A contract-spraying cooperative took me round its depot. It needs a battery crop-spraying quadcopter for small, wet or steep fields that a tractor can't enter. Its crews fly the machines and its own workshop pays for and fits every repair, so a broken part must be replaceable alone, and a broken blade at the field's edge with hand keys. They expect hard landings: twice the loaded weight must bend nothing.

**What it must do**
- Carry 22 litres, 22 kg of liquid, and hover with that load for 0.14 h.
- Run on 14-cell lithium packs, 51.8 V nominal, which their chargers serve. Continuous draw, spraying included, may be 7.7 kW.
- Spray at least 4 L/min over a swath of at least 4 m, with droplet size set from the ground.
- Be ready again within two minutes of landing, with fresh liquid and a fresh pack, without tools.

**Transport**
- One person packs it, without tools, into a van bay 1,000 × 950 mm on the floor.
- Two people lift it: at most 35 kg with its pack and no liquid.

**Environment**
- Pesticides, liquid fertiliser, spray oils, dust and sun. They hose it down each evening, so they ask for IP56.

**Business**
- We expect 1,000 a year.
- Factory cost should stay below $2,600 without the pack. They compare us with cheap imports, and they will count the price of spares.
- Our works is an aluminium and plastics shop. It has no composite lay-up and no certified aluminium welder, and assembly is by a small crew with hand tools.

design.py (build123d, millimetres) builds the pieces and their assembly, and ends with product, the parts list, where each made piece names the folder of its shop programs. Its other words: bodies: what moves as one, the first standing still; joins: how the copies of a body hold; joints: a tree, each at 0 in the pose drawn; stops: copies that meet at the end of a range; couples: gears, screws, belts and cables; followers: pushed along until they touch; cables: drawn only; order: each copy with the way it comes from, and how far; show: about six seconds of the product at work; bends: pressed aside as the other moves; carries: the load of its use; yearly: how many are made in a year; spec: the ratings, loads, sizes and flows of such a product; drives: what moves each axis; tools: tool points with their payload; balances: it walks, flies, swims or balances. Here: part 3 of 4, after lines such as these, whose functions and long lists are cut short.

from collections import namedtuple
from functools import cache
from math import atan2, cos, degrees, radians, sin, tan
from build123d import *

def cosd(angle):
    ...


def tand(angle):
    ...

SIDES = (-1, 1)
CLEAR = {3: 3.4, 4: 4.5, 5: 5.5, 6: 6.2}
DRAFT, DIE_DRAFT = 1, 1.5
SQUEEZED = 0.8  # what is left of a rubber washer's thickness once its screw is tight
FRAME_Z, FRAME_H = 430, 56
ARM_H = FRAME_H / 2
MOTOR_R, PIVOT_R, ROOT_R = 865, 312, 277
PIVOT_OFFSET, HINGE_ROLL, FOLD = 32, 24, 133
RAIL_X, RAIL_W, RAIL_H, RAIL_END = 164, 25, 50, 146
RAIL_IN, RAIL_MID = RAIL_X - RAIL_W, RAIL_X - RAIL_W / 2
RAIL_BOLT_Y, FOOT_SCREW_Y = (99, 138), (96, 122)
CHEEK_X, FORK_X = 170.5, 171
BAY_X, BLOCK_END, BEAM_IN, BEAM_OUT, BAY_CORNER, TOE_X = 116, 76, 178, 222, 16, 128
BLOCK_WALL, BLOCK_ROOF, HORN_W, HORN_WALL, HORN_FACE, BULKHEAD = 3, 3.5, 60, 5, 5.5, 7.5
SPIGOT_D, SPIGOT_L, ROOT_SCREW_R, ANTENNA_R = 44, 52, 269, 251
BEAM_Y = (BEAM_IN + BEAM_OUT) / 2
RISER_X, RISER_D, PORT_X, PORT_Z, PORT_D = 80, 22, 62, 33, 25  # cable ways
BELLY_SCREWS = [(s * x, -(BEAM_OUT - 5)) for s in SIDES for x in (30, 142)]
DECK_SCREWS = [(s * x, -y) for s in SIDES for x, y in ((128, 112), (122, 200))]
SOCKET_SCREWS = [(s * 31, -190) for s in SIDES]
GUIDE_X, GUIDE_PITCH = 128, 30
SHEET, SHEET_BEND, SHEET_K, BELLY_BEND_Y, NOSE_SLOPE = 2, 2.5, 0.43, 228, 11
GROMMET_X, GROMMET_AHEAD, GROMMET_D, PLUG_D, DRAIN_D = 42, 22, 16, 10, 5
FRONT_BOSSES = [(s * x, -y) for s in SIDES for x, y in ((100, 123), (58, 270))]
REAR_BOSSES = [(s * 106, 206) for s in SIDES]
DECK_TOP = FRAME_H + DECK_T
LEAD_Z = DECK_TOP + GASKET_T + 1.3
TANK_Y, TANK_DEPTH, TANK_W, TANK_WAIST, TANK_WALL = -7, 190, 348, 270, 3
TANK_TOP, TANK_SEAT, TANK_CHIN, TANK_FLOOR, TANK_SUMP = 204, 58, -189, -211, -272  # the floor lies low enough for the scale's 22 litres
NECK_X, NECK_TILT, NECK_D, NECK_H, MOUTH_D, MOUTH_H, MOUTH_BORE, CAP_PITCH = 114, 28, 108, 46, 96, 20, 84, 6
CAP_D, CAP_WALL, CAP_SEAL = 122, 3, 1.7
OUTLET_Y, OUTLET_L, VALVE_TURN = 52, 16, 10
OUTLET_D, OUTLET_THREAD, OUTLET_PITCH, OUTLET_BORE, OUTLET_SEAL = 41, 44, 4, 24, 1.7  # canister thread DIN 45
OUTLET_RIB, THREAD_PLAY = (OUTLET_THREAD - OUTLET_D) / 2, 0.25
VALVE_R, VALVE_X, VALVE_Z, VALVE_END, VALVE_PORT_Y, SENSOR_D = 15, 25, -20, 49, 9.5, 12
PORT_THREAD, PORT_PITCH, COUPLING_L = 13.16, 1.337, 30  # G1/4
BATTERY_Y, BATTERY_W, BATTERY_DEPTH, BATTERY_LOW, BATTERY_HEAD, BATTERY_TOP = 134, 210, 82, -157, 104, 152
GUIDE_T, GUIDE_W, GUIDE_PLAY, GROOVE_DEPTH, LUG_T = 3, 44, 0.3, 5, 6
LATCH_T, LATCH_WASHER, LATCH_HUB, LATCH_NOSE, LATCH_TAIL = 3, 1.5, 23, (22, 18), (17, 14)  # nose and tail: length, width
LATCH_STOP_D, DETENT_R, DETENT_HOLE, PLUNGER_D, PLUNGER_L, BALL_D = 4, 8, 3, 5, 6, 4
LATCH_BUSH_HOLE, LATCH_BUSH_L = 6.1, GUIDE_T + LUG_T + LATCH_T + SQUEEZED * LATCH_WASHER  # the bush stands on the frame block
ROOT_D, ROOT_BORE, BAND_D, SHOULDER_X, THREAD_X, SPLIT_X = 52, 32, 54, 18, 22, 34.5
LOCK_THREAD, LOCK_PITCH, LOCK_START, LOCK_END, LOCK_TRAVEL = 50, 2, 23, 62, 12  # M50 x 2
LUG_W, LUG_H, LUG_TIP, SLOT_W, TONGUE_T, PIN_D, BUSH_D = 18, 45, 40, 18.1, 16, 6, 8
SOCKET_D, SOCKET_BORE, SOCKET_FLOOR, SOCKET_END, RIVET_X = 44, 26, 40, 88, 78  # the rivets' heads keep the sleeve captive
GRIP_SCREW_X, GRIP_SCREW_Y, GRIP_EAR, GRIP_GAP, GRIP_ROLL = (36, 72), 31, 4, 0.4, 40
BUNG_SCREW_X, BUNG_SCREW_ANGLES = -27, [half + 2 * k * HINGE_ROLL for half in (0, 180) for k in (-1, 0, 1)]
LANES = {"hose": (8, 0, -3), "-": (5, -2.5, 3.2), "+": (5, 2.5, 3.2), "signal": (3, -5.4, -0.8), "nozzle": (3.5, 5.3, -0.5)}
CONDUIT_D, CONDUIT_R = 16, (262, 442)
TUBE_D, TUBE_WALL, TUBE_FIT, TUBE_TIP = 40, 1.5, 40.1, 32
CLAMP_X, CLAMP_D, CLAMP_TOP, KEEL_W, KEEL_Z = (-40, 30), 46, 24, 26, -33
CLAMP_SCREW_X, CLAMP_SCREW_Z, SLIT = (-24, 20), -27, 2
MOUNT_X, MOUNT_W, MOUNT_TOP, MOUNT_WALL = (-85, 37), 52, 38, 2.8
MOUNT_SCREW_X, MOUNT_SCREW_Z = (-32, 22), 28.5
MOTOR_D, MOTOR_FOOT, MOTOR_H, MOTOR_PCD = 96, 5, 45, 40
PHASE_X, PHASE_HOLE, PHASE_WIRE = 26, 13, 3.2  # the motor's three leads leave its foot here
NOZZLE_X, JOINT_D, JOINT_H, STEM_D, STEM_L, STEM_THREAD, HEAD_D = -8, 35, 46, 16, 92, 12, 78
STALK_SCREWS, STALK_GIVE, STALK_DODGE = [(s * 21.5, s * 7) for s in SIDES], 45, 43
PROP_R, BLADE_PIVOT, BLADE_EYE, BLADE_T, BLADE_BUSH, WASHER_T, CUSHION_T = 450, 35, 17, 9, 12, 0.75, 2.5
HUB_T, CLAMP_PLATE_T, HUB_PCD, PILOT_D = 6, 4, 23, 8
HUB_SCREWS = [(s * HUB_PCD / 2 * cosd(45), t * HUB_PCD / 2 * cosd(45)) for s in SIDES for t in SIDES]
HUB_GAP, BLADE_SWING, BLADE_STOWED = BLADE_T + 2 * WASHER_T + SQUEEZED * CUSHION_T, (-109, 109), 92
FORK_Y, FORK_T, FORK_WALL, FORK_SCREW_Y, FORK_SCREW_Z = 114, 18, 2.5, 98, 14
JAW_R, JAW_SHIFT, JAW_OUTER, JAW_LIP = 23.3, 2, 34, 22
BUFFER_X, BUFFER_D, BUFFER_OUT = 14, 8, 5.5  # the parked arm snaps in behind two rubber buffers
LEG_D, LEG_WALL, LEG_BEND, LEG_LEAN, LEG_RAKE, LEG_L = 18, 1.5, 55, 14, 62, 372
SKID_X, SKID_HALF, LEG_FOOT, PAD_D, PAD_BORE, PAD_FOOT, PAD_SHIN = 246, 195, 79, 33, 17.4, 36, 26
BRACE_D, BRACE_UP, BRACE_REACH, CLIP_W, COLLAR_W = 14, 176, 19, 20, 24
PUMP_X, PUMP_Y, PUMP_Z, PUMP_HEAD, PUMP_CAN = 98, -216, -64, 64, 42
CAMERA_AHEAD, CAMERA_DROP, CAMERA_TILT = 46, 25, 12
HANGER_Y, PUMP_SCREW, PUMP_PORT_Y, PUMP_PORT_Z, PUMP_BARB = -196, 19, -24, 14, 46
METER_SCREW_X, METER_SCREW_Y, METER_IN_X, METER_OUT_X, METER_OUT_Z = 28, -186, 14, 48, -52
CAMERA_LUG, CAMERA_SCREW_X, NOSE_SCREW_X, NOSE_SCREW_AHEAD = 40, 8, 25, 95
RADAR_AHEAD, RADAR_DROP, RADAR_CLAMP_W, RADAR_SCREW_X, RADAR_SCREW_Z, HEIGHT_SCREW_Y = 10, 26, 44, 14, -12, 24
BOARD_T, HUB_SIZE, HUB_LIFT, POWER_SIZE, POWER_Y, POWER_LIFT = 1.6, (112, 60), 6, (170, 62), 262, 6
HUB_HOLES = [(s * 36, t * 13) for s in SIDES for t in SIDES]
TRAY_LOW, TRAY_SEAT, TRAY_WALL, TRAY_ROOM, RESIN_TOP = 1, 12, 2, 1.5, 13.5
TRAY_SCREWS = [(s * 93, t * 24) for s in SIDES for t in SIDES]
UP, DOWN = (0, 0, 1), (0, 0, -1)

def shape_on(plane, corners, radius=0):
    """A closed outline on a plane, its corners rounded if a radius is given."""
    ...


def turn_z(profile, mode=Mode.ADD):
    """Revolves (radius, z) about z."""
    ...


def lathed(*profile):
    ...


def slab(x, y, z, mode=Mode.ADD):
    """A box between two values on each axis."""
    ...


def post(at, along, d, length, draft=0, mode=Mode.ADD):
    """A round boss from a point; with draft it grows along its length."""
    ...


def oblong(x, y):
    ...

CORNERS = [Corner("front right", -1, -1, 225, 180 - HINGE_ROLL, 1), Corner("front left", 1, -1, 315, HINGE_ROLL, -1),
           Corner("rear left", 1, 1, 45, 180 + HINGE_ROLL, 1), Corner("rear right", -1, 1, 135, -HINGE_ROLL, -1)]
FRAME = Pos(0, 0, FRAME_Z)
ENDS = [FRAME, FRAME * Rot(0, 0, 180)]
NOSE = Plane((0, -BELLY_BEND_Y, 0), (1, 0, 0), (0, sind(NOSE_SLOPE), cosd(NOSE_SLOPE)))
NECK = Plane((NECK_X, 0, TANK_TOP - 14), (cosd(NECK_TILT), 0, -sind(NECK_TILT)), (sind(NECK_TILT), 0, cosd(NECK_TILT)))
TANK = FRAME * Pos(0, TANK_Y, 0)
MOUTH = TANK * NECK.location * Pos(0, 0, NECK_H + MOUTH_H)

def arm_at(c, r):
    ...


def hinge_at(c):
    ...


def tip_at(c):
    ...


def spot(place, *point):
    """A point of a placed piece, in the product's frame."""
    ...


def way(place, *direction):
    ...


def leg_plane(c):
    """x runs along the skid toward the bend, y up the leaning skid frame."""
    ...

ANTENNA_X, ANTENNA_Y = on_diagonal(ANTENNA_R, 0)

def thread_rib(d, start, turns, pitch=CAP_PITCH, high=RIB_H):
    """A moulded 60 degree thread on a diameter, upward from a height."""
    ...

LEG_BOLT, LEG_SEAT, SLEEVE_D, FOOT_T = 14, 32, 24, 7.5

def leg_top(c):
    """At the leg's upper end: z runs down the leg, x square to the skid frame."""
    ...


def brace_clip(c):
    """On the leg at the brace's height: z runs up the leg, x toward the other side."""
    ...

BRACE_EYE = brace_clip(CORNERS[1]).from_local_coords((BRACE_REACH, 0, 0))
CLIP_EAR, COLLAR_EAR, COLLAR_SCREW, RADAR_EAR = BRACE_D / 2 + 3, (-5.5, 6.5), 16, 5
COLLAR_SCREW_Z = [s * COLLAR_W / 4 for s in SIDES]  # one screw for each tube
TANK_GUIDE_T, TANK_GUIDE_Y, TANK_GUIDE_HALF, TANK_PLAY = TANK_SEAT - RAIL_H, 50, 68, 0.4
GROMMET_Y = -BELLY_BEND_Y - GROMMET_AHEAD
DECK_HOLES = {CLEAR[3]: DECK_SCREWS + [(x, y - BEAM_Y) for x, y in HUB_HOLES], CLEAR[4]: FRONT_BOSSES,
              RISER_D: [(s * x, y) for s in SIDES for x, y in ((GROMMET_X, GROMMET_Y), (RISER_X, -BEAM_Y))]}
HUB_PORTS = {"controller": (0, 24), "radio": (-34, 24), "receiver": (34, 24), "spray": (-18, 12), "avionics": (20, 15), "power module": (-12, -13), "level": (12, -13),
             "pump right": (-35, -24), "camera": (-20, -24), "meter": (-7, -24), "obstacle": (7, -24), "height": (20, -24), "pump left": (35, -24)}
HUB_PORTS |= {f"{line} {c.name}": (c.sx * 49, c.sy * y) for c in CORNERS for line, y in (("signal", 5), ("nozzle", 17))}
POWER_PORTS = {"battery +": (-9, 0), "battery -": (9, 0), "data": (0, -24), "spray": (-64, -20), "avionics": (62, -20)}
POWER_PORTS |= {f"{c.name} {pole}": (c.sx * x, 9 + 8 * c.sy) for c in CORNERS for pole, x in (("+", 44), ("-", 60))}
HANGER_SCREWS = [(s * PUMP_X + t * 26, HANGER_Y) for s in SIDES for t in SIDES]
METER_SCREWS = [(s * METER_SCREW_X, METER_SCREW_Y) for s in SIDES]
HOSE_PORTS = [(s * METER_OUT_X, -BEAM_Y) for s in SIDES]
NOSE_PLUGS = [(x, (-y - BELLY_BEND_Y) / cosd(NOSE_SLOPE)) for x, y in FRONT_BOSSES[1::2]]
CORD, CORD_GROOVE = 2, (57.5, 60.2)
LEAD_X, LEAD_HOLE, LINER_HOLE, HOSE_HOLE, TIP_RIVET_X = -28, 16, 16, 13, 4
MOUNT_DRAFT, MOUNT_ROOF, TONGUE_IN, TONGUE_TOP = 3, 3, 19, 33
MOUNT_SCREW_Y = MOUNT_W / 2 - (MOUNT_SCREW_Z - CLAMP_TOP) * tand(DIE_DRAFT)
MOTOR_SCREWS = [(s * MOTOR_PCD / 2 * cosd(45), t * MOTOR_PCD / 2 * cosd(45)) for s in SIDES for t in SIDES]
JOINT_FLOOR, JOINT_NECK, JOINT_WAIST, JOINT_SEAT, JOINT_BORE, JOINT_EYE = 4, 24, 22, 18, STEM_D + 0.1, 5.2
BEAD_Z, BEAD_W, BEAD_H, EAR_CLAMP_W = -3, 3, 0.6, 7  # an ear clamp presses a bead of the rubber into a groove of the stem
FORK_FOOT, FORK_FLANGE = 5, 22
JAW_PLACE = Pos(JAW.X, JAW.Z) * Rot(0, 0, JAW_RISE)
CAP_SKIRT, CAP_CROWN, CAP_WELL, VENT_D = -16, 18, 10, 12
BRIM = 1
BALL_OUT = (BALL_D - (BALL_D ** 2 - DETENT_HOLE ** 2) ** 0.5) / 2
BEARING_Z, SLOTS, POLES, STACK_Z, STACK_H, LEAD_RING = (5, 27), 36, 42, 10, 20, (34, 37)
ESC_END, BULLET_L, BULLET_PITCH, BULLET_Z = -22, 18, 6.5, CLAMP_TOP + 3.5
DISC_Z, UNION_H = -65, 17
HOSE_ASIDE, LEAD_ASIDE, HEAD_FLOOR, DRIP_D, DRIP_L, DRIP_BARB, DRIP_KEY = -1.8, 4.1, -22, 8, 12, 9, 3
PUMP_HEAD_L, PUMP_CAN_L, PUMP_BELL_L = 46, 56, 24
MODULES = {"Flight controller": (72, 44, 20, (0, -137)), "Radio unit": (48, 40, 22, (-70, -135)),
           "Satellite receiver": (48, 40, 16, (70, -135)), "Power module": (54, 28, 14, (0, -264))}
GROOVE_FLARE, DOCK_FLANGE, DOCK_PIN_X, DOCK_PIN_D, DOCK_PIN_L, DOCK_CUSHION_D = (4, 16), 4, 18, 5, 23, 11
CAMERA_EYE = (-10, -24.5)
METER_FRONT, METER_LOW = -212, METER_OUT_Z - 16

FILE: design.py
@cache
def make_flow_meter():
    """Its two outlets look up, so that the Y fittings stand in the open under the belly."""
    with BuildPart() as meter:
        slab((-22, 22), (METER_FRONT, METER_SCREW_Y + 5), (METER_LOW, -SHEET))
        slab((-METER_OUT_X - 8, METER_OUT_X + 8), (-BEAM_Y - 8, -BEAM_Y + 8), (METER_LOW, METER_OUT_Z))
        fillet(meter.edges().filter_by(Axis.Z), 1.5)
        slab((-METER_SCREW_X - 5, METER_SCREW_X + 5), (METER_SCREW_Y - 5, METER_SCREW_Y + 5), (-SHEET - 3, -SHEET))
        with Locations(*METER_SCREWS):
            Hole(CLEAR[3] / 2)
        for x, y in HOSE_PORTS:
            post((x, y, METER_OUT_Z), DOWN, 8, 12, mode=Mode.SUBTRACT)
    return meter.part


BRANCH_L, BRANCH_SPREAD = 30, 5.5


@cache
def make_hose_branch():
    with BuildPart() as branch:
        post((-12, 0, 0), (1, 0, 0), 8, 18)
        with BuildSketch(Plane.YZ.offset(6)):
            SlotCenterToCenter(2 * BRANCH_SPREAD, 12, rotation=90)
        extrude(amount=BRANCH_L - 6)
        post((-12, 0, 0), (1, 0, 0), 5.5, 24, mode=Mode.SUBTRACT)
        slab((9, 14), (-3, 3), (-BRANCH_SPREAD, BRANCH_SPREAD), Mode.SUBTRACT)
        for s in SIDES:
            post((10, 0, s * BRANCH_SPREAD), (1, 0, 0), 5.5, BRANCH_L, mode=Mode.SUBTRACT)
    return branch.part


VALVE_FLANGE, PLUG_BEAD = -OUTLET_SEAL - 3, 19.6  # the bead keeps the plug in the tap


@cache
def make_valve_body():
    """A chamber under the tank's spigot, with the level sensor behind it and the plug and two ports toward +x; a lip centres the seal."""
    lip = OUTLET_BORE / 2 - 0.1
    with BuildPart() as valve:
        turn_z([(0, 2), (lip - 0.6, 2), (lip, 0), (lip, -OUTLET_SEAL), (OUTLET_D / 2, -OUTLET_SEAL), (OUTLET_D / 2, VALVE_FLANGE), (VALVE_R, VALVE_FLANGE),
                (VALVE_R, VALVE_Z - 11), (0, VALVE_Z - 11)])
        slab((-VALVE_R - 3, VALVE_END), (-11, 11), (VALVE_Z - 11, VALVE_Z + 11))
        with BuildSketch(Plane.YZ.offset(VALVE_END)), Locations((0, VALVE_Z)):
            SlotCenterToCenter(2 * VALVE_PORT_Y, 19)
        extrude(amount=-13)
        post((0, 0, 2), DOWN, 20, 10 - VALVE_Z, mode=Mode.SUBTRACT)
        post((0, 0, VALVE_Z), (1, 0, 0), 9, VALVE_END - 6, mode=Mode.SUBTRACT)
        post((0, 0, VALVE_Z), (-1, 0, 0), SENSOR_D, VALVE_R + 3, mode=Mode.SUBTRACT)
        for s in SIDES:
            post((VALVE_END, s * VALVE_PORT_Y, VALVE_Z), (1, 0, 0), 18, 8)
            post((VALVE_END + 8, s * VALVE_PORT_Y, VALVE_Z), (-1, 0, 0), PORT_THREAD, 19, mode=Mode.SUBTRACT)
        slab((VALVE_END - 11, VALVE_END - 2), (-VALVE_PORT_Y, VALVE_PORT_Y), (VALVE_Z - 5, VALVE_Z + 5), Mode.SUBTRACT)
        post((VALVE_X, 9, VALVE_Z), (0, -1, 0), 18, 30, mode=Mode.SUBTRACT)
        post((VALVE_X, 9, VALVE_Z), (0, -1, 0), PLUG_BEAD + 0.2, 2.1, mode=Mode.SUBTRACT)
    return valve.part


@cache
def make_valve_plug():
    with BuildPart() as plug:
        post((0, 8.95, 0), (0, -1, 0), 17.94, 25)
        post((0, 8.95, 0), (0, -1, 0), PLUG_BEAD, 2)
        extrude(shape_on(Plane.XZ.offset(16), oblong((-32, 9), (-6, 6)), 4), 5)
        post((-10, 0, 0), (1, 0, 0), 9, 20, mode=Mode.SUBTRACT)
    return plug.part


@cache
def make_valve_nut():
    """The tap's own union nut, turned from outside; tight, it hangs on the upper flank of the spigot's rib."""
    r, core, top = OUTLET_THREAD / 2, OUTLET_D + 1, OUTLET_L - 3
    with BuildPart() as union:
        turn_z([(core / 2, top), (r + 4, top), (r + 4, VALVE_FLANGE - 3), (VALVE_R + 0.2, VALVE_FLANGE - 3), (VALVE_R + 0.2, VALVE_FLANGE), (core / 2, VALVE_FLANGE)])
        for k in range(4):
            add(Rot(0, 0, 180 - VALVE_TURN) * thread_rib(core, (k + 0.5) * OUTLET_PITCH - THREAD_PLAY, 1, OUTLET_PITCH, OUTLET_RIB), mode=Mode.SUBTRACT)
        with BuildSketch(), PolarLocations(r + 6, 12):
            Circle(3.5)
        extrude(amount=top, both=True, mode=Mode.SUBTRACT)
    return union.part


def make_hose_coupling():
    """Body and plug as mated; both halves shut when they are parted."""
    r = PORT_THREAD / 2
    return lathed((4, -8), (r, -8), (r, 0), (8.5, 0), (8.5, 5), (7, 5), (7, 9), (9, 9), (9, 21), (7, 21), (7, COUPLING_L), (4, COUPLING_L))


def make_level_sensor():
    return lathed((0, -18), (6, -18), (7, -6), (10, -5), (10, -OUTLET_SEAL), (SENSOR_D / 2, -OUTLET_SEAL), (SENSOR_D / 2, 8), (0, 13))


def make_cap_vent():
    return lathed((1, -6), (VENT_D / 2 - 0.5, -6), (VENT_D / 2 + 0.5, -CAP_WALL), (VENT_D / 2, -CAP_WALL), (VENT_D / 2, 0), (10, 0), (9, 5), (1, 6))


def make_strainer():
    r = MOUTH_BORE / 2
    return lathed((0, -55), (r - 8, -55), (r - 0.2, -4), (r - 0.2, 0), (r + 1.5, 0), (r + 1.5, 1.4), (r - 1.4, 1.4), (r - 1.4, -4), (r - 9, -54), (0, -54))


# ---------------------------------------------------------------- where each copy stands
def facing(at, out):
    """A place whose z looks along out."""
    return Plane(at, z_dir=out).location


def each(places, *local):
    return [p * q for p in places for q in local]


FLIP = Rot(180, 0, 0)
HINGES, TIPS = [hinge_at(c) for c in CORNERS], [tip_at(c) for c in CORNERS]
GRIPS = [arm_at(c, PIVOT_R) * Rot(half - GRIP_ROLL * c.sy, 0, 0) for c in CORNERS for half in (0, 180)]
MOTORS = each(TIPS, Pos(0, 0, MOUNT_TOP))
HUBS = each(MOTORS, Pos(0, 0, MOTOR_H) * Rot(0, 0, 90))
PIVOTS = each(HUBS, *[Rot(0, 0, a) * Pos(BLADE_PIVOT, 0, HUB_T) for a in (0, 180)])
BLADES = each(PIVOTS, Pos(0, 0, WASHER_T + BLADE_T / 2))
STALKS = each(TIPS, Pos(NOZZLE_X, 0, KEEL_Z))
STALK_BUSHES = each(STALKS, *[Pos(x, y, -SQUEEZED * JOINT_FLOOR) * FLIP for x, y in STALK_SCREWS])
STEMS = each(STALKS, Pos(0, 0, JOINT_SEAT - JOINT_H))
HEADS = each(STEMS, Pos(0, 0, STEM_THREAD - STEM_L))
LEGS = [leg_plane(c).location for c in CORNERS]
LEG_TOPS = [leg_top(c).location * Pos(0, 0, LEG_BOLT) for c in CORNERS]
LEG_BOLT_R = SLEEVE_D / 2 + (LEG_SEAT - LEG_BOLT + 4) * tand(DRAFT)
CLIPS = [brace_clip(c).location for c in CORNERS]
BRACES = [Plane((0, -c.sy * BRACE_EYE.Y, BRACE_EYE.Z), (1, 0, 0), brace_clip(c).y_dir).location for c in CORNERS[1:3]]
COLLARS = [Plane(leg_plane(c).origin, (-c.sx, 0, 0), (0, -c.sx, 0)).location for c in CORNERS]
FORKS = [FRAME * Plane((c.sx * FORK_X, c.sy * FORK_Y, ARM_H), (c.sx, 0, 0), (0, -c.sx * c.sy, 0)).location for c in CORNERS]
GUIDES = [FRAME * Pos(s * GUIDE_X, BATTERY_Y, FRAME_H) * Rot(0, 0, 90 - 90 * s) for s in SIDES]
LATCH_BUSHES = each(GUIDES, Pos(0, 0, LATCH_BUSH_L))
PLUNGERS = each(GUIDES, Pos(DETENT_R, 0, GUIDE_T + LUG_T))
DOCK_BUSHES = [ENDS[1] * Pos(x, y, FRAME_H + DOCK_FLANGE + 0.2) for x, y in SOCKET_SCREWS]
TANK_GUIDES = each([TANK, TANK * Rot(0, 0, 180)], Pos(0, 0, RAIL_H), FLIP)
APRON = FRAME * NOSE.location
CAMERA_SEAT = APRON * Pos(0, -CAMERA_AHEAD, -SHEET)
CAMERA = CAMERA_SEAT * Pos(0, 0, -CAMERA_DROP) * Rot(NOSE_SLOPE + CAMERA_TILT, 0, 0)
PUMP_SEATS = [FRAME * Pos(s * PUMP_X, PUMP_Y, PUMP_Z) * Rot(90, 0, 0) for s in SIDES]
PUMPS = [p * Rot(0, 0, 90 + 90 * s) for p, s in zip(PUMP_SEATS, SIDES)]
RADAR = Pos(0, BRACE_EYE.Y, BRACE_EYE.Z)
HUB_BOARD = FRAME * Pos(0, -BEAM_Y, DECK_TOP + HUB_LIFT)
POWER_BOARD = FRAME * Pos(0, POWER_Y, POWER_LIFT)
VALVE = TANK * Pos(0, OUTLET_Y, TANK_SUMP - OUTLET_L) * Rot(0, 0, VALVE_TURN)
SENSOR = VALVE * facing((-VALVE_R - 3, 0, VALVE_Z), (1, 0, 0))
COUPLINGS = [VALVE * facing((VALVE_END + 8, s * VALVE_PORT_Y, VALVE_Z), (1, 0, 0)) for s in SIDES]

AT = {
    "Frame block": ENDS,
    "Side rail": [FRAME, FRAME * Pos(-2 * RAIL_MID, 0)],
    "Rail bolt": [FRAME * Pos(c.sx * RAIL_MID, c.sy * y, FRAME_H) for c in CORNERS for y in RAIL_BOLT_Y],
    "Foot screw": [FRAME * Pos(c.sx * RAIL_MID, c.sy * y, -SHEET - FOOT_T) * FLIP for c in CORNERS for y in FOOT_SCREW_Y],
    "Belly screw": each(ENDS, *[Pos(x, y, -SHEET) * FLIP for x, y in BELLY_SCREWS]),
    "Hanger nut": [FRAME * Pos(x, y) for x, y in HANGER_SCREWS],
    "Belly nut": [FRAME * Pos(x, y) for x, y in METER_SCREWS] + [APRON * Pos(s * CAMERA_SCREW_X, -CAMERA_AHEAD) for s in SIDES],
    "Grommet": [APRON * Pos(s * GROMMET_X, -GROMMET_AHEAD) for s in SIDES],
    "Hose grommet": [FRAME * Pos(x, y) for x, y in HOSE_PORTS],
    "Riser grommet": [FRAME * Pos(x, y, DECK_TOP) for x, y in DECK_HOLES[RISER_D]],
    "Port grommet": [FRAME * facing((s * PORT_X, BEAM_OUT - 0.4, PORT_Z), (0, 1, 0)) for s in SIDES],
    "Blanking plug": [APRON * Pos(x, -ahead) for x, ahead in NOSE_PLUGS] + [FRAME * Pos(x, y) for x, y in REAR_BOSSES],
    "Leg socket left": ENDS,
    "Leg socket right": ENDS,
    "Leg": LEGS,
    "Skid pad": LEGS,

    "Leg bolt": each(LEG_TOPS, facing((LEG_BOLT_R, 0, 0), (1, 0, 0))),
    "Leg nut": each(LEG_TOPS, facing((-LEG_BOLT_R, 0, 0), (-1, 0, 0))),
    "Skid tube": [Pos(s * SKID_X, 0, PAD_D / 2) * Rot(0, 0, 90) for s in SIDES],
    "Skid dowel": each(LEGS, facing((0, 0, 0), (1, 0, 0))),
    "Skid collar": COLLARS,
    "Collar screw": each(COLLARS, *[facing((COLLAR_SCREW, COLLAR_EAR[0], z), (0, -1, 0)) for z in COLLAR_SCREW_Z]),
    "Brace": BRACES,
    "Brace clamp": CLIPS,
    "Brace bolt": each(CLIPS, facing((BRACE_REACH, -CLIP_EAR, 0), (0, -1, 0))),
    "Brace nut": each(CLIPS, facing((BRACE_REACH, CLIP_EAR, 0), (0, 1, 0))),
    "Radar screw": [RADAR * facing((s * RADAR_SCREW_X, RADAR_EAR, RADAR_SCREW_Z), (0, 1, 0)) for s in SIDES],
    "Height radar screw": [RADAR * Pos(s * RADAR_SCREW_X, HEIGHT_SCREW_Y, SHEET - RADAR_DROP) for s in SIDES],
    "Fork left": FORKS[1:3],
    "Fork right": FORKS[::3],
    "Fork buffer": each(FORKS, *[JAW_PLACE * facing((BUFFER_X, s * JAW_R, 0), (0, -s, 0)) for s in SIDES]),
    "Fork screw": [FRAME * facing((c.sx * (FORK_X + FORK_FOOT + 0.09), c.sy * FORK_SCREW_Y, ARM_H + s * FORK_SCREW_Z), (c.sx, 0, 0)) for c in CORNERS for s in SIDES],
    "Tank guide": TANK_GUIDES,
    "Tank guide screw": each(TANK_GUIDES, *[Pos(RAIL_MID, s * TANK_GUIDE_Y, TANK_GUIDE_T - 0.22) for s in SIDES]),
    "Battery guide": GUIDES,
    "Guide screw": each(GUIDES, *[Pos(0, s * GUIDE_PITCH / 2, GUIDE_T) for s in SIDES]),
    "Battery latch": each(GUIDES, Pos(0, 0, GUIDE_T + LUG_T)),
    "Latch washer": each(GUIDES, Pos(0, 0, GUIDE_T + LUG_T + LATCH_T)),
    "Latch bush": LATCH_BUSHES,
    "Latch screw": each(LATCH_BUSHES, Pos(0, 0, BRIM)),
    "Plunger body": PLUNGERS,
    "Plunger ball": each(PLUNGERS, Pos(0, 0, BALL_OUT - BALL_D / 2)),
    "Socket cushion": [ENDS[1] * Pos(x, y, FRAME_H) for x, y in SOCKET_SCREWS],
    "Socket bush": DOCK_BUSHES,
    "Socket screw": each(DOCK_BUSHES, Pos(0, 0, BRIM)),
    "Power standoff": [FRAME * Pos(x, POWER_Y + y, -SHEET) for x, y in TRAY_SCREWS],
    "Power board screw": [FRAME * Pos(x, POWER_Y + y, TRAY_SEAT + TRAY_WALL) for x, y in TRAY_SCREWS],
    "Deck screw": [FRAME * Pos(x, y, DECK_TOP) for x, y in DECK_SCREWS],
    "Board spacer": [HUB_BOARD * Pos(x, y, -HUB_LIFT) for x, y in HUB_HOLES],
    "Hub board screw": [HUB_BOARD * Pos(x, y, BOARD_T) for x, y in HUB_HOLES],
    "Antenna": [FRAME * Pos(s * ANTENNA_X, ANTENNA_Y, FRAME_H) for s in SIDES],
    "Cover insert": [FRAME * Pos(x, y, z) * FLIP for spots, z in ((FRONT_BOSSES, DECK_TOP), (REAR_BOSSES, FRAME_H)) for x, y in spots],
    "Cover screw": [FRAME * Pos(x, y, FRAME_H) * FLIP for x, y in FRONT_BOSSES] + [FRAME * Pos(x, y, FRAME_H - BLOCK_ROOF) * FLIP for x, y in REAR_BOSSES],
    "Nose screw": [APRON * Pos(s * NOSE_SCREW_X, -NOSE_SCREW_AHEAD, -SHEET) * FLIP for s in SIDES],
    "Pump bracket": [FRAME * Pos(s * PUMP_X, HANGER_Y, -SHEET) * FLIP for s in SIDES],
    "Hanger screw": [FRAME * Pos(x, y, -2 * SHEET) * FLIP for x, y in HANGER_SCREWS],
    "Pump body": PUMPS,
    "Pump rotor": PUMPS,
    "Pump screw": each(PUMP_SEATS, *[Pos(s * PUMP_SCREW, -s * PUMP_SCREW, -SHEET) * FLIP for s in SIDES]),
    "Meter screw": [FRAME * Pos(x, y, -SHEET - 3) * FLIP for x, y in METER_SCREWS],
    "Hose branch": [FRAME * Plane((x, y, METER_OUT_Z), UP, (0, 1, 0)).location for x, y in HOSE_PORTS],
    "Camera screw": [CAMERA_SEAT * Pos(s * CAMERA_SCREW_X, 0, -SHEET) * FLIP for s in SIDES] + [CAMERA * facing((s * (CAMERA_LUG / 2 + SHEET), 0, 0), (s, 0, 0)) for s in SIDES],
    "Lamp lens": [CAMERA * facing((s * 32, CAMERA_EYE[0] - 14.5, CAMERA_EYE[1]), (0, -1, 0)) for s in SIDES],
    "Hose coupling": COUPLINGS,
    "Hinge root": HINGES,
    "Cable clamp": [arm_at(c, ROOT_R) * Plane.YZ.location for c in CORNERS],
    "Bung screw": each(HINGES, *[Rot(-a, 0, 0) * Pos(BUNG_SCREW_X, 0, ROOT_D / 2) for a in BUNG_SCREW_ANGLES]),
    "Root screw": [arm_at(c, ROOT_SCREW_R) * Pos(0, 0, ARM_H) for c in CORNERS],
    "Hinge pin": [h * Pos(0, PIVOT_OFFSET) * Rot(90 + 90 * c.hand, 0, 0) * Pos(0, 0, LUG_H / 2) for h, c in zip(HINGES, CORNERS)],
    "Hinge nut": [h * Pos(0, PIVOT_OFFSET) * Rot(90 - 90 * c.hand, 0, 0) * Pos(0, 0, LUG_H / 2) for h, c in zip(HINGES, CORNERS)],
    "Hinge socket": HINGES,
    "Hinge bush": each(HINGES, *[facing((0, PIVOT_OFFSET, s * TONGUE_T / 2), (0, 0, s)) for s in SIDES]),
    "Cable sleeve": each(HINGES, facing((SOCKET_FLOOR - 0.5, 0, 0), (1, 0, 0))),
    "Lock sleeve": HINGES,
    "Lock ring": each(HINGES, facing((sum(CORD_GROOVE) / 2, 0, 0), (1, 0, 0))),
    "Sleeve grip": GRIPS,
    "Grip screw": each(GRIPS, *[Pos(x, GRIP_SCREW_Y, GRIP_EAR) for x in GRIP_SCREW_X]),
    "Arm tube": TIPS,
    "Socket rivet": [arm_at(c, PIVOT_R + RIVET_X) * facing((0, 0, s * SOCKET_D / 2), (0, 0, s)) for c in CORNERS for s in SIDES],
    "Tube clamp": TIPS,
    "Clamp screw": each(TIPS, *[facing((x, -KEEL_W / 2, CLAMP_SCREW_Z), (0, -1, 0)) for x in CLAMP_SCREW_X]),
    "Clamp rivet": each(TIPS, facing((TIP_RIVET_X, CLAMP_D / 2, 0), (0, 1, 0))),
    "End cap": each(TIPS, Pos(TUBE_TIP, 0, 0) * Rot(0, 90, 0)),
    "Motor mount": TIPS,
    "Mount screw": each(TIPS, *[facing((x, s * (MOUNT_SCREW_Y + 0.07), MOUNT_SCREW_Z), (0, s, 0)) for x in MOUNT_SCREW_X for s in SIDES]),
    "Speed controller": TIPS,
    "Lead bush": each(MOTORS, Pos(PHASE_X, 0, -MOUNT_ROOF)),
    "Motor stator": MOTORS,
    "Motor winding": MOTORS,
    "Motor bearing": each(MOTORS, *[Pos(0, 0, z) for z in BEARING_Z]),
    "Motor rotor": MOTORS,
    "Motor screw": each(MOTORS, *[Pos(x, y, -MOUNT_ROOF) * FLIP for x, y in MOTOR_SCREWS]),
    "Hub plate": HUBS,
    "Hub spacer": each(HUBS, Pos(0, 0, HUB_T)),
    "Clamp plate": each(HUBS, Pos(0, 0, HUB_T + HUB_GAP)),
    "Hub screw": each(HUBS, *[Pos(x, y, HUB_T + HUB_GAP + CLAMP_PLATE_T) for x, y in HUB_SCREWS]),
    "Blade CCW": [p for k, p in enumerate(BLADES) if CORNERS[k // 2].hand > 0],
    "Blade CW": [p for k, p in enumerate(BLADES) if CORNERS[k // 2].hand < 0],
    "Blade bush": PIVOTS,
    "Blade washer": each(PIVOTS, Pos(), Pos(0, 0, WASHER_T + BLADE_T)),
    "Blade cushion": each(PIVOTS, Pos(0, 0, 2 * WASHER_T + BLADE_T)),
    "Blade bolt": each(PIVOTS, Pos(0, 0, HUB_GAP + CLAMP_PLATE_T)),
    "Stalk joint": STALKS,
    "Stalk bush": STALK_BUSHES,
    "Stalk screw": each(STALK_BUSHES, Pos(0, 0, BRIM)),
    "Stalk stem": STEMS,
    "Ear clamp": each(STEMS, Pos(0, 0, BEAD_Z - EAR_CLAMP_W / 2)),
    "Spray head": HEADS,
    "Head nut": HEADS,
    "Drip valve": each(HEADS, Pos(0, HOSE_ASIDE, HEAD_FLOOR)),
    "Spray disc": each(HEADS, Pos(0, 0, DISC_Z)),
}


# ---------------------------------------------------------------- harness and hoses
RED, DARK, GREY, HOSE = "#b3201b rubber", "black rubber", "#3a3a3a rubber", "#262626 rubber"
SHEATH = {"hose": HOSE, "-": DARK, "+": RED, "signal": GREY, "nozzle": DARK}
# In the tube the hose is a recoil spiral of polyurethane with the wires laid in its turns. It pays out the 75 mm that the conduit
# needs to bend round the pivot (135 at most), and draws it back through the socket's bush as the arm opens
COIL_START, COIL_R, COIL_PITCH, COIL_TURNS = 480, 13.5, 77, 4
COIL_ANGLE = {line: 54 + 72 * k for k, line in enumerate(("+", "-", "signal", "hose", "nozzle"))}
RAIL_LANE, FEED_LANE = RAIL_IN + 9, RAIL_X - 7  # the lines of each rail share a braided sleeve, which is not drawn
RAIL_LEVEL = {"hose": 15, "nozzle": 21, "signal": 24.5, "feed": 27, "-": 33, "+": 38}


def run(body, corners, radius):
    """The points and directions of a line that follows the corners, each rounded to the radius."""
    corners = [Vector(p) for p in corners]
    ways = [(b - a).normalized() for a, b in zip(corners, corners[1:])]
    points = [(corners[0], ways[0])]
    for p, a, b in zip(corners[1:], ways, ways[1:]):
        back = radius * tand(a.get_angle(b) / 2)
        points += [(p - a * back, a), (p + b * back, b)] if back > 1.5 else [(p, (a + b).normalized())]
    points.append((corners[-1], ways[-1]))
    return [[body, list(p), list(d)] for p, d in points]


def cable(d, finish, *runs):
    return {"d": d, "finish": finish, "through": [point for body, corners in runs for point in run(body, corners, 3.2 * d)]}


def in_frame(*points):
    return [spot(FRAME, *p) for p in points]


def hub_port(name, lift):
    """Down onto a socket of the hub board."""
    return [spot(HUB_BOARD, *HUB_PORTS[name], z) for z in (lift, BOARD_T)]


def power_port(name, z):
    x, y = POWER_PORTS[name]
    return in_frame((x, POWER_Y + y, z), (x, POWER_Y + y, POWER_LIFT + BOARD_T))


def from_beam(sx, sy, x, y, z, lane=RAIL_LANE):
    """From a cross beam round its corner into the rail."""
    return in_frame((sx * x, sy * y, z), (sx * (299 - y), sy * y, z), (sx * lane, sy * (299 - RAIL_LANE), z))


def body_route(c, line):
    """From where a line begins to the mouth of an arm's hinge root."""
    _, aside, above = LANES[line]
    z, rail = ARM_H + above, RAIL_LEVEL[line]
    into_arm = [spot(arm_at(c, r), 0, aside, above) for r in (211, PIVOT_R - 20)]
    if line in "+-":
        x, near = PORT_X + 3 * c.sy, c.sy > 0
        start = power_port(f"{c.name} {line}", rail)[::-1] + in_frame((c.sx * x, BEAM_OUT + 10, rail))
        beam = from_beam(c.sx, 1, x, BEAM_Y + 3 * c.sy, rail)
    elif line == "hose":
        y, near = BEAM_Y - c.sy * BRANCH_SPREAD, c.sy < 0
        start = in_frame((c.sx * METER_OUT_X, -y, METER_OUT_Z + BRANCH_L))
        beam = from_beam(c.sx, -1, METER_OUT_X, y, z if near else rail)
    else:
        y = BEAM_Y - c.sy * (2 if line == "signal" else 6)
        start, near = hub_port(f"{line} {c.name}", 26)[::-1] + in_frame((c.sx * RISER_X, -y, DECK_TOP + HUB_LIFT + 26)), c.sy < 0
        beam = from_beam(c.sx, -1, RISER_X, y, z if near else rail)
    if near:
        return start + beam[:1 if line in ("signal", "nozzle") else 2] + into_arm
    return start + beam + in_frame((c.sx * RAIL_LANE, c.sy * 80, z), (c.sx * RAIL_LANE, c.sy * RAIL_LANE + c.sx * aside / cosd(45), z)) + into_arm[1:]


def arm_route(c, line):
    """From the hinge socket along the tube, up to the speed controller or down the stalk."""
    _, aside, above = LANES[line]
    start, tip = [spot(arm_at(c, r), 0, aside, above) for r in (PIVOT_R + SOCKET_FLOOR + 16, CONDUIT_R[1])], tip_at(c)
    if line not in ("hose", "nozzle"):
        x, y = {"+": (1, 3), "-": (1, -3), "signal": (-3.5, -3)}[line]
        return [(f"arm {c.name}", start + [spot(tip, LEAD_X + x, y, z) for z in (above, CLAMP_TOP + 0.3)])]
    y, end = (HOSE_ASIDE, HEAD_FLOOR + DRIP_BARB) if line == "hose" else (LEAD_ASIDE, HEAD_FLOOR)
    stem = KEEL_Z - JOINT_H + JOINT_SEAT
    return [(f"arm {c.name}", start + [spot(tip, NOZZLE_X, y, z) for z in (0, KEEL_Z)]),
            (f"stalk {c.name}", [spot(tip, NOZZLE_X, y, z) for z in (stem, stem - STEM_L + STEM_THREAD + end)])]


def arm_cable(c, line):
    lead = cable(LANES[line][0], SHEATH[line], ("frame", body_route(c, line)), *arm_route(c, line))
    quarters = [arm_at(c, COIL_START + COIL_PITCH * k / 4) * Rot(COIL_ANGLE[line] + 90 * k, 0, 0) for k in range(4 * COIL_TURNS + 1)]
    after = 2 + sum(body == "frame" for body, *_ in lead["through"])
    lead["through"][after:after] = [[f"arm {c.name}", list(spot(p, 0, COIL_R, 0)), list(way(p, COIL_PITCH, 0, radians(360) * COIL_R).normalized())] for p in quarters]
    return lead


def through_nose(name, d, start, side, aside):
    """From a unit under the nose, up through grommet and deck to the hub board."""
    x, y = side * GROMMET_X + aside[0], GROMMET_Y + aside[1]
    lift = 4 + 5 * d
    return cable(d, DARK, ("frame", start + [(x, y, start[-1].Z), spot(FRAME, x, y, DECK_TOP + HUB_LIFT + lift)] + hub_port(name, lift)))


def deck_lead(unit, port, start, out, d=3):
    x, y = MODULES[unit][3]
    top = DECK_TOP + MODULES[unit][2]
    return cable(d, GREY, ("frame", in_frame((x + start, y + out, top), (x + start, y + out, DECK_TOP + HUB_LIFT + 22 + 2 * d)) + hub_port(port, 22 + 2 * d)))


CABLES = [arm_cable(c, line) for c in CORNERS for line in LANES]
for c in CORNERS:
    inboard, outboard = ([arm_at(c, r).position for r in ends] for ends in ((CONDUIT_R[0], PIVOT_R - 20), (PIVOT_R + SOCKET_FLOOR + 16, CONDUIT_R[1])))
    CABLES.append(cable(CONDUIT_D, DARK, ("frame", inboard), (f"arm {c.name}", outboard)))
    for k in (-1, 0, 1):
        phase = [(LEAD_RING[0], k * PHASE_WIRE, MOUNT_TOP + STACK_Z - 3), (PHASE_X - 8, k * PHASE_WIRE, BULLET_Z), (ESC_END + BULLET_L, k * BULLET_PITCH, BULLET_Z)]
        CABLES.append(cable(PHASE_WIRE, DARK, (f"arm {c.name}", [spot(tip_at(c), *p) for p in phase])))
for pole, finish in (("+", RED), ("-", DARK)):
    lead = in_frame((POWER_PORTS[f"battery {pole}"][0], 9 - SOCKET_SCREWS[0][1], FRAME_H + 9))
    CABLES.append(cable(9, finish, ("frame", lead + power_port(f"battery {pole}", FRAME_H + 9))))
CABLES.append(cable(3, GREY, ("frame", in_frame((0, 9 - SOCKET_SCREWS[0][1], FRAME_H + 9)) + power_port("data", FRAME_H + 9))))
# The spray drives' feed takes the right rail; the avionics' feed, with the battery's data pair, takes the left
for name, d, finish, s in (("spray", 6, RED, -1), ("avionics", 5, GREY, 1)):
    x, y, level = RISER_X - 5, BEAM_Y - 3, RAIL_LEVEL["feed"]
    rail = from_beam(s, 1, PORT_X, BEAM_Y - 8, level, FEED_LANE) + from_beam(s, -1, x, y, level, FEED_LANE)[::-1]
    CABLES.append(cable(d, finish, ("frame", power_port(name, level)[::-1] + rail + in_frame((s * x, -y, DECK_TOP + HUB_LIFT + 34)) + hub_port(name, 34))))
CABLES += [deck_lead("Flight controller", "controller", 0, -4, 5), deck_lead("Radio unit", "radio", 14, -12),
           deck_lead("Satellite receiver", "receiver", -14, -12, 4), deck_lead("Power module", "power module", -12, 6)]
for s, side, coupling in zip(SIDES, ("right", "left"), COUPLINGS):
    port_x, port_y = s * (PUMP_X - PUMP_BARB), PUMP_Y + PUMP_PORT_Y
    low, high = PUMP_Z - PUMP_PORT_Z, PUMP_Z + PUMP_PORT_Z
    tail_end = [spot(coupling, 0, 0, z) for z in (COUPLING_L, COUPLING_L + 54 + 8 * s)] + in_frame((TANK_WAIST / 2 + 8 * s, -112, TANK_CHIN - 12 - 8 * s))
    suction = cable(12, HOSE, ("frame", tail_end + in_frame((s * 8, -140 - 8 * s, low - 32 - 8 * s), (s * 8, -182, low), (s * 8, port_y, low), (port_x, port_y, low))))
    suction["through"][0][0] = "tank"
    CABLES += [suction, cable(8, HOSE, ("frame", in_frame((port_x, port_y, high), (s * METER_IN_X, port_y, high), (s * METER_IN_X, METER_FRONT, high))))]
    CABLES.append(through_nose(f"pump {side}", 3, in_frame((s * (PUMP_X - 22.6), GROMMET_Y, PUMP_Z + 22.6), (s * (PUMP_X - 33), GROMMET_Y, PUMP_Z + 33)), s, (s * 3, 0)))
RECEIVER_X, RECEIVER_Y = MODULES["Satellite receiver"][3]
UNDER_BOARD = DECK_TOP + 1.6
CABLES += [
    cable(2.5, DARK, ("frame", in_frame((ANTENNA_X - 11.5, ANTENNA_Y, LEAD_Z), (RECEIVER_X + 12, ANTENNA_Y, LEAD_Z), (RECEIVER_X + 12, RECEIVER_Y - 20, LEAD_Z)))),
    cable(2.5, DARK, ("frame", in_frame((11.5 - ANTENNA_X, ANTENNA_Y, LEAD_Z), (-104, ANTENNA_Y, LEAD_Z), (-98, ANTENNA_Y, UNDER_BOARD),
                                        (RECEIVER_X, ANTENNA_Y, UNDER_BOARD), (RECEIVER_X, RECEIVER_Y - 20, UNDER_BOARD)))),
    through_nose("camera", 3, [spot(CAMERA, -36, CAMERA_EYE[0] + 10, CAMERA_EYE[1] + z) for z in (13.5, 27)], -1, (2, 2)),
    through_nose("meter", 3, in_frame((-16, METER_FRONT, -18), (-16, METER_FRONT - 12, -18)), -1, (2, -2)),
]
# The radars' leads are tied along the front brace and up the left leg
for name, start, lane, aside in (("obstacle", [(28, -RADAR_AHEAD - SHEET, 14), (28, 1, 14)], 0, (-1, -3)),
                                 ("height", [(33, HEIGHT_SCREW_Y - 10, -RADAR_DROP - 6), (46, HEIGHT_SCREW_Y - 10, -RADAR_DROP - 6), (46, 9, 6)], 3.2, (-1, 3))):
    x, y = GROMMET_X + aside[0], GROMMET_Y + aside[1]
    brace = [spot(RADAR, *p) for p in start + [(70, 1 + lane, 9), (BRACE_EYE.X - 16, 1 + lane, 9)]]
    leg = [spot(CLIPS[1], 10.8, -lane, z) for z in (30, LEG_L - BRACE_UP - LEG_SEAT - 14)]
    belly = in_frame((METER_OUT_X + 11 + lane, -160 - lane, -20), (METER_OUT_X + 11 + lane, -BEAM_OUT, -20), (x, y, -20), (x, y, DECK_TOP + HUB_LIFT + 19))
    CABLES.append(cable(3, DARK, ("frame", brace + leg + belly + hub_port(name, 19))))
x, y, low = -GROMMET_X - 1.5, GROMMET_Y - 3.5, PUMP_Z - 34
sensor_tail = [spot(SENSOR, 0, 0, z) for z in (-18, -36)] + in_frame((-45, TANK_Y, TANK_SUMP - 2), (-30, -110, TANK_CHIN), (-30, -140, low), (x, y, low), (x, y, DECK_TOP + HUB_LIFT + 25))
CABLES.append(cable(2.5, DARK, ("frame", sensor_tail + hub_port("level", 25))))
CABLES[-1]["through"][0][0] = "tank"


# ---------------------------------------------------------------- bodies, joints and drives
def copies(name, k=0, groups=1):
    """The names of a piece's copies; of so many equal groups, those of group k."""
    n = len(AT[name]) // groups
    return [f"{name}-{k * n + i + 1}" for i in range(n)]


def of_corner(k, *names):
    return [copy for name in names for copy in copies(name, k, 4)]


def blades_of(k):
    return copies("Blade CCW" if CORNERS[k].hand > 0 else "Blade CW", k // 2, 2)


def joint(name, kind, on, moves, place, axis=UP, **more):
    return {"name": name, "type": kind, "on": on, "moves": moves, "at": place.position, "axis": way(place, *axis), **more}


FORK_NAMES = ["Fork right-1", "Fork left-1", "Fork left-2", "Fork right-2"]
LEG_SOCKET_NAMES = ["Leg socket right-1", "Leg socket left-1", "Leg socket right-2", "Leg socket left-2"]
UNLOCKED = 360 * LOCK_TRAVEL / LOCK_PITCH
BODIES = {"frame": [], "tank": ["Tank-1", "Valve body-1", "Valve seal-1", "Valve nut-1", "Level sensor-1", "Sensor seal-1", "Strainer-1", *copies("Hose coupling")],
          "valve": ["Valve plug-1"], "cap": ["Filler cap-1", "Cap seal-1", "Cap vent-1"], "battery": ["Battery-1"]}
JOINS = [[copy, "Front belly-1", "press"] for copy in copies("Hanger nut") + copies("Belly nut")] + [[copy, "Rear belly-1", "press"] for copy in copies("Power standoff")]
# Grommets and plugs are buttoned in by their grooves, and those of the deck are filled with silicone round the leads
BUTTONED = {"Front belly-1": copies("Grommet") + copies("Hose grommet") + copies("Blanking plug", 0, 2), "Rear belly-1": copies("Blanking plug", 1, 2),
            "Deck-1": copies("Riser grommet"), "Frame block-2": copies("Port grommet"), "Filler cap-1": ["Cap vent-1"]}
JOINS += [[copy, panel, "press"] for panel, rubbers in BUTTONED.items() for copy in rubbers]
# The knurled inserts are melted in
JOINS += [[copy, "Front cover-1" if k < len(FRONT_BOSSES) else "Rear cover-1", "press"] for k, copy in enumerate(copies("Cover insert"))]
JOINS += [[f"{name}-1", "Deck-1", "glue"] for name in (*MODULES, "Cover gasket")]  # self-adhesive foam
JOINS += [[copy, "Flow meter-1", "press"] for copy in copies("Hose branch")]  # push-in ports with collet and O-ring
JOINS += [["Potting-1", copy, "glue"] for copy in ("Power tray-1", "Power board-1")]
JOINS += [["Strainer-1", "Tank-1", "rests"], ["Radar clamp-1", "Brace-1", "clamp"]]
JOINTS = [joint("tank", "slide", "frame", "tank", TANK, range=[0, 400], loose=True),
          joint("battery", "slide", "frame", "battery", FRAME * Pos(0, BATTERY_Y), range=[0, 240], comes_out=True, holds_by="hand", after={"latch right": 90, "latch left": 90}),
          joint("cap", "screw", "tank", "cap", MOUTH, range=[0, 1080], pitch=CAP_PITCH, comes_out=True),
          joint("valve", "hinge", "tank", "valve", VALVE * Pos(VALVE_X, 0, VALVE_Z), (0, -1, 0), range=[0, 90], holds_by=["Valve plug-1", "Valve body-1"])]
STOPS = [{"joint": "battery", "at": 0, "between": ["Battery-1", "Battery guide-1"]}]
BENDS, COUPLES, DRIVES, FOLLOWERS = [], [], [], []

for k, side in enumerate(("right", "left")):
    n = k + 1
    BODIES |= {f"pump {side}": [f"Pump rotor-{n}"], f"latch {side}": [f"Battery latch-{n}"], f"detent {side}": [f"Plunger ball-{n}"]}
    JOINTS += [joint(f"pump {side}", "hinge", "frame", f"pump {side}", PUMPS[k] * Pos(0, 0, -PUMP_CAN_L)),
               joint(f"latch {side}", "hinge", "frame", f"latch {side}", AT["Battery latch"][k], range=[0, 90], holds_by=[f"Plunger ball-{n}", f"Battery latch-{n}"]),
               joint(f"detent {side}", "slide", "frame", f"detent {side}", AT["Plunger ball"][k], range=[-BALL_OUT - 0.1, 0])]
    STOPS += [{"joint": f"latch {side}", "at": end, "between": [f"Battery latch-{n}", f"Battery guide-{n}"]} for end in (0, 90)]
    FOLLOWERS.append({"joint": f"detent {side}", "between": [f"Plunger ball-{n}", f"Battery latch-{n}"], "toward": 1})
    DRIVES.append({"joint": f"pump {side}", "by": [f"Pump body-{n}", f"Pump rotor-{n}"], "rated": 0.15, "peak": 0.3, "speed": 18000})


def stowed(c):
    """Sleeve run back and both blades laid in along the arm."""
    return {f"lock {c.name}.turn": UNLOCKED, f"blade {c.name} 1": BLADE_STOWED, f"blade {c.name} 2": -BLADE_STOWED}


for k, c in enumerate(CORNERS):
    n, arm, rotor, stalk, other = k + 1, f"arm {c.name}", f"rotor {c.name}", f"stalk {c.name}", CORNERS[3 - k]
    BODIES[arm] = of_corner(k, "Hinge socket", "Hinge bush", "Cable sleeve", "Arm tube", "Socket rivet", "Tube clamp", "Clamp screw", "Clamp rivet", "End cap", "Motor mount", "Mount screw",
                            "Speed controller", "Lead bush", "Motor stator", "Motor winding", "Motor bearing", "Motor screw", "Stalk joint", "Stalk bush", "Stalk screw")
    BODIES[stalk] = of_corner(k, "Stalk stem", "Ear clamp", "Spray head", "Head nut", "Drip valve")
    BODIES[f"sleeve {c.name}"] = of_corner(k, "Lock sleeve", "Lock ring", "Sleeve grip", "Grip screw")
    BODIES[rotor] = of_corner(k, "Motor rotor", "Hub plate", "Hub spacer", "Clamp plate", "Hub screw", "Blade bush", "Blade washer", "Blade cushion", "Blade bolt")
    BODIES[f"disc {c.name}"] = [f"Spray disc-{n}"]
    # A hand tips a rear nozzle outward while it passes the front leg; parked, it hangs straight again, ahead of the leg
    first = stowed(other) | {f"fold {other.name}": FOLD} if c.sy < 0 else {stalk: STALK_DODGE}
    # Open, the sleeve holds the arm; parked, the fork's buffers do; between the two it is led by hand
    JOINTS += [joint(f"fold {c.name}", "hinge", "frame", arm, HINGES[k] * Pos(0, PIVOT_OFFSET), range=[0, FOLD], after=stowed(c) | first,
                     holds_by=[f"Lock sleeve-{n}", f"Hinge root-{n}"]),
               joint(f"lock {c.name}", "turn-slide", arm, f"sleeve {c.name}", HINGES[k] * Pos(SPLIT_X, 0), (1, 0, 0), range=[0, LOCK_TRAVEL]),
               joint(rotor, "hinge", arm, rotor, MOTORS[k] * Pos(0, 0, 20)),
               # The rubber neck bends every way, not about one axis
               joint(stalk, "hinge", arm, stalk, STALKS[k] * Pos(0, 0, (JOINT_SEAT - JOINT_H - JOINT_FLOOR) / 2), (-0.6 * c.sx, -0.8, 0), range=[-STALK_GIVE, STALK_GIVE], flexes=f"Stalk joint-{n}"),
               joint(f"disc {c.name}", "hinge", stalk, f"disc {c.name}", AT["Spray disc"][k])]
    for i, blade in enumerate(blades_of(k)):
        name = f"blade {c.name} {i + 1}"
        BODIES[name] = [blade]
        JOINTS.append(joint(name, "hinge", rotor, name, BLADES[2 * k + i], range=sorted(c.hand * a for a in BLADE_SWING), holds_by=[f"Blade washer-{4 * k + 2 * i + 2}", blade]))
    DRIVES += [{"joint": rotor, "by": [f"Motor stator-{n}", f"Motor rotor-{n}"], "rated": 6.2, "peak": 9.5, "speed": 22500},
               {"joint": f"disc {c.name}", "by": [f"Spray head-{n}", f"Spray disc-{n}"], "rated": 0.03, "peak": 0.06, "speed": 96000}]
    STOPS += [{"joint": f"fold {c.name}", "at": 0, "between": [f"Hinge socket-{n}", f"Hinge root-{n}"]},
              {"joint": f"fold {c.name}", "at": FOLD, "between": [f"Arm tube-{n}", FORK_NAMES[3 - k]]},
              {"joint": f"lock {c.name}.slide", "at": 0, "between": [f"Lock sleeve-{n}", f"Hinge socket-{n}"]},
              {"joint": f"lock {c.name}.slide", "at": LOCK_TRAVEL, "between": [f"Lock sleeve-{n}", f"Socket rivet-{2 * n}"]}]
    COUPLES.append({"follows": f"lock {c.name}.slide", "drive": f"lock {c.name}.turn", "ratio": LOCK_PITCH / 360, "between": [f"Lock sleeve-{n}", f"Hinge root-{n}"]})
    BENDS += [[copy, f"Arm tube-{n}"] for copy in of_corner(3 - k, "Fork buffer")]
    JOINS += [[copy, FORK_NAMES[k], "glue"] for copy in of_corner(k, "Fork buffer")]
    JOINS += [[copy, f"Hinge socket-{n}", "press"] for copy in of_corner(k, "Hinge bush", "Cable sleeve")]
    JOINS += [[copy, f"Lock sleeve-{n}", "clamp"] for copy in of_corner(k, "Sleeve grip")]
    JOINS += [[f"Arm tube-{n}", f"Hinge socket-{n}", "glue"], [f"Tube clamp-{n}", f"Arm tube-{n}", "clamp"],
              [f"Stalk stem-{n}", f"Stalk joint-{n}", "glue"], [f"Ear clamp-{n}", f"Stalk joint-{n}", "clamp"], [f"Cable clamp-{n}", f"Hinge root-{n}", "press"],
              [f"Skid dowel-{n}", f"Skid tube-{1 + (c.sx > 0)}", "glue"], [f"Lead bush-{n}", f"Motor mount-{n}", "press"],
              [f"End cap-{n}", f"Arm tube-{n}", "glue"], [f"Speed controller-{n}", f"Motor mount-{n}", "glue"], [f"Skid pad-{n}", f"Leg-{n}", "press"],
              [f"Brace clamp-{n}", f"Leg-{n}", "clamp"], [f"Skid collar-{n}", f"Leg-{n}", "clamp"], [f"Skid collar-{n}", f"Skid tube-{1 + (c.sx > 0)}", "clamp"]]


def spraying(turns):
    move = {f"pump {side}": 360 * turns for side in ("right", "left")}
    for c in CORNERS:
        move |= {f"rotor {c.name}": 360 * turns * c.hand, f"disc {c.name}": 720 * turns}
    return move


SHOW = [{"move": spraying(5), "seconds": 4, "steady": True},
        {"move": {name: value for c in CORNERS for name, value in stowed(c).items()}, "seconds": 1},
        {"move": {f"{name} {c.name}": value for c in CORNERS[2:] for name, value in (("fold", FOLD), ("stalk", STALK_DODGE))}, "seconds": 1.2},
        {"move": {f"fold {c.name}": FOLD for c in CORNERS[:2]} | {f"stalk {c.name}": 0 for c in CORNERS[2:]}, "seconds": 1.2}]


# ---------------------------------------------------------------- order of assembly
def put(names, out=UP, travel=40, **more):
    return {"put": [names] if isinstance(names, str) else names, "from": list(out), "travel": travel, **more}


def fit(names, own=UP, travel=40):
    """Each copy comes in along one of its own axes; those that come the same way share a step."""
    steps = {}
    for name in names:
        piece, _, number = name.rpartition("-")
        steps.setdefault(tuple(round(v, 6) for v in way(AT[piece][int(number) - 1], *own)), []).append(name)
    return [put(together, out, travel) for out, together in steps.items()]


def group(name, first, *steps):
    return {"group": name, "steps": [{"put": [first]}, *steps]}

def arm_order(k):
    n, out = k + 1, way(TIPS[k], 1, 0, 0)
    grips = of_corner(k, "Sleeve grip")
    return [group(f"drive {n}", f"Motor mount-{n}", put(f"Lead bush-{n}", DOWN), put(of_corner(k, "Motor stator", "Motor winding", "Motor bearing", "Motor rotor")),
                  *fit(of_corner(k, "Motor screw")), put(f"Speed controller-{n}", DOWN)),
            group(f"nut {n}", f"Lock sleeve-{n}", put(f"Lock ring-{n}", out, 10)),
            {"group": f"nozzle {n}", "steps": [{"put": of_corner(k, "Spray head", "Head nut", "Spray disc")}, put(f"Drip valve-{n}")]},
            group(f"arm {n}", f"Hinge socket-{n}", *fit(of_corner(k, "Hinge bush"), travel=12), put(f"Cable sleeve-{n}", out, 70), put(f"@nut {n}", out, 70),
                  put(f"Arm tube-{n}", out, 60), *fit(of_corner(k, "Socket rivet")), *fit(grips), *fit(of_corner(k, "Grip screw")),
                  put(f"Tube clamp-{n}", out, 90), *fit(of_corner(k, "Clamp screw", "Clamp rivet", "End cap")),
                  put(f"@drive {n}"), *fit(of_corner(k, "Mount screw")), put(f"Stalk joint-{n}", DOWN), *fit(of_corner(k, "Stalk bush")), *fit(of_corner(k, "Stalk screw")),
                  put(f"Stalk stem-{n}", DOWN), put(f"Ear clamp-{n}", DOWN, STEM_L), put(f"@nozzle {n}", DOWN),
                  put(f"Hinge root-{n}", -out, 60), *fit([f"Hinge pin-{n}"], travel=60), *fit([f"Hinge nut-{n}"], travel=15),
                  put(f"Cable clamp-{n}", -out, 80), *fit(of_corner(k, "Bung screw"))),
            put(f"@arm {n}", out, 60), put(f"Root screw-{n}")]


def propeller_order(k):
    washers = of_corner(k, "Blade washer")
    return [put(f"Hub plate-{k + 1}"), put(of_corner(k, "Hub spacer", "Blade bush")), put(washers[::2]), put(blades_of(k)), put(washers[1::2]),
            put(of_corner(k, "Blade cushion")), put(f"Clamp plate-{k + 1}"), put(of_corner(k, "Hub screw", "Blade bolt"))]


def leg_order(k):
    n, up = k + 1, way(CLIPS[k], *UP)
    return group(f"leg {n}", f"Leg-{n}", {"put": [f"Skid pad-{n}"], "along": f"Leg-{n}"}, put(f"Brace clamp-{n}", up, 230),
                 put(LEG_SOCKET_NAMES[k], up), *fit([f"Leg bolt-{n}"]), *fit([f"Leg nut-{n}"], travel=15))


def skid_order(n, front, rear):
    return [leg_order(front - 1), leg_order(rear - 1),
            group(f"skid {n}", f"Skid tube-{n}", *fit([f"Skid dowel-{front}", f"Skid dowel-{rear}"]), put(f"Skid collar-{front}", AHEAD, 60), put(f"Skid collar-{rear}", ASTERN, 60),
                  put(f"@leg {front}", AHEAD), put(f"@leg {rear}", ASTERN), *fit(of_corner(front - 1, "Collar screw") + of_corner(rear - 1, "Collar screw"))),
            put(f"@skid {n}", DOWN)]


def pump_order(k):
    n = k + 1
    return [group(f"pump {n}", f"Pump bracket-{n}", put([f"Pump body-{n}", f"Pump rotor-{n}"], AHEAD, 100), *fit(copies("Pump screw", k, 2), travel=90)), put(f"@pump {n}", DOWN)]


AHEAD, ASTERN, UNDER_NOSE = (0, -1, 0), (0, 1, 0), tuple(-NOSE.z_dir)
# Each arm comes complete with its harness and plugs, which are laid in the open frame before the bellies close it
ORDER = [{"put": copies("Side rail")}, put(copies("Frame block"), UP, 70), put(copies("Rail bolt")), *fit(copies("Port grommet")),
         *[step for k in range(4) for step in arm_order(k)],
         group("front belly", "Front belly-1", *fit(copies("Hanger nut") + copies("Belly nut") + copies("Grommet") + copies("Hose grommet")),
               put("Flow meter-1", DOWN), *fit(copies("Meter screw")), put(copies("Hose branch"), UP, 70)),
         group("rear belly", "Rear belly-1", put(copies("Power standoff"), DOWN)),
         put("@front belly", DOWN), put("@rear belly", DOWN), *fit(copies("Belly screw")), *skid_order(1, 1, 4), *skid_order(2, 2, 3), *fit(copies("Foot screw"), travel=22),
         group("radars", "Brace-1", put("Radar clamp-1", (1, 0, 0), 220), put("Radar bracket-1", AHEAD, 60), put("Obstacle radar-1", AHEAD), *fit(copies("Radar screw")),
               put("Height radar-1", DOWN), *fit(copies("Height radar screw"))),
         put("@radars", -way(CLIPS[0], *UP) - way(CLIPS[1], *UP), 50), put("Brace-2", -way(CLIPS[2], *UP) - way(CLIPS[3], *UP), 50),
         *fit(copies("Brace bolt")), *fit(copies("Brace nut")),
         *fit(FORK_NAMES, (1, 0, 0), 10), *fit(copies("Fork screw") + copies("Fork buffer"), travel=15),
         *fit(copies("Tank guide")), *fit(copies("Tank guide screw")),
         put(copies("Battery guide"), UP, 70), put(copies("Guide screw")), *[put([f"Plunger body-{n}", f"Plunger ball-{n}"]) for n in (1, 2)],
         group("power", "Power tray-1", put("Power board-1"), {"put": ["Potting-1"], "in_place": "poured"}),
         put("@power"), put(["Battery socket-1", "Deck-1"]), put(BUTTONED["Deck-1"] + copies("Socket cushion")), put(copies("Socket bush")),
         put(copies("Power board screw") + copies("Socket screw") + copies("Deck screw") + copies("Board spacer")),
         put(["Hub board-1", "Cover gasket-1"] + [f"{name}-1" for name in MODULES]), put(copies("Hub board screw") + copies("Antenna")),
         put("Nose insert-1"), *fit(copies("Nose screw")),
         group("front cover", "Front cover-1", put(copies("Cover insert")[:4], DOWN, 70)), group("rear cover", "Rear cover-1", put(copies("Cover insert")[4:], DOWN, 70)),
         put("@front cover", UP, 120), put("@rear cover", UP, 120), *fit(copies("Cover screw"), travel=80), *fit(copies("Blanking plug"), DOWN, 10),
         *pump_order(0), *pump_order(1), *fit(copies("Hanger screw"), travel=20), put("Camera bracket-1", UNDER_NOSE), *fit(copies("Camera screw", 0, 2)),
         put(["Camera-1"] + copies("Lamp lens"), UNDER_NOSE), *fit(copies("Camera screw", 1, 2), travel=12),
         *[step for k in range(4) for step in propeller_order(k)],
         group("cap", "Filler cap-1", put("Cap vent-1", NECK.z_dir), put("Cap seal-1", -NECK.z_dir)),
         {"group": "tap", "steps": [{"put": ["Valve body-1", "Valve plug-1", "Valve nut-1"]}, put("Valve seal-1"), *fit(copies("Hose coupling")),
                                    put("Sensor seal-1", way(SENSOR, *DOWN)), put("Level sensor-1", way(SENSOR, *DOWN))]},
         group("tank", "Tank-1", put("@tap", DOWN, 4 * OUTLET_PITCH, lead=OUTLET_PITCH, at=VALVE.position), put("Strainer-1", NECK.z_dir, 70),
               put("@cap", NECK.z_dir, 4 * CAP_PITCH, lead=CAP_PITCH, at=MOUTH.position)),
         put("Battery-1", UP, 260), *[{"put": [latch], "path": [[0, 0, 5], [s * 24, 0, 0]]} for latch, s in zip(copies("Battery latch"), SIDES)],
         put(copies("Latch washer")), put(copies("Latch bush")), put(copies("Latch screw")), put("@tank", UP, 400)]
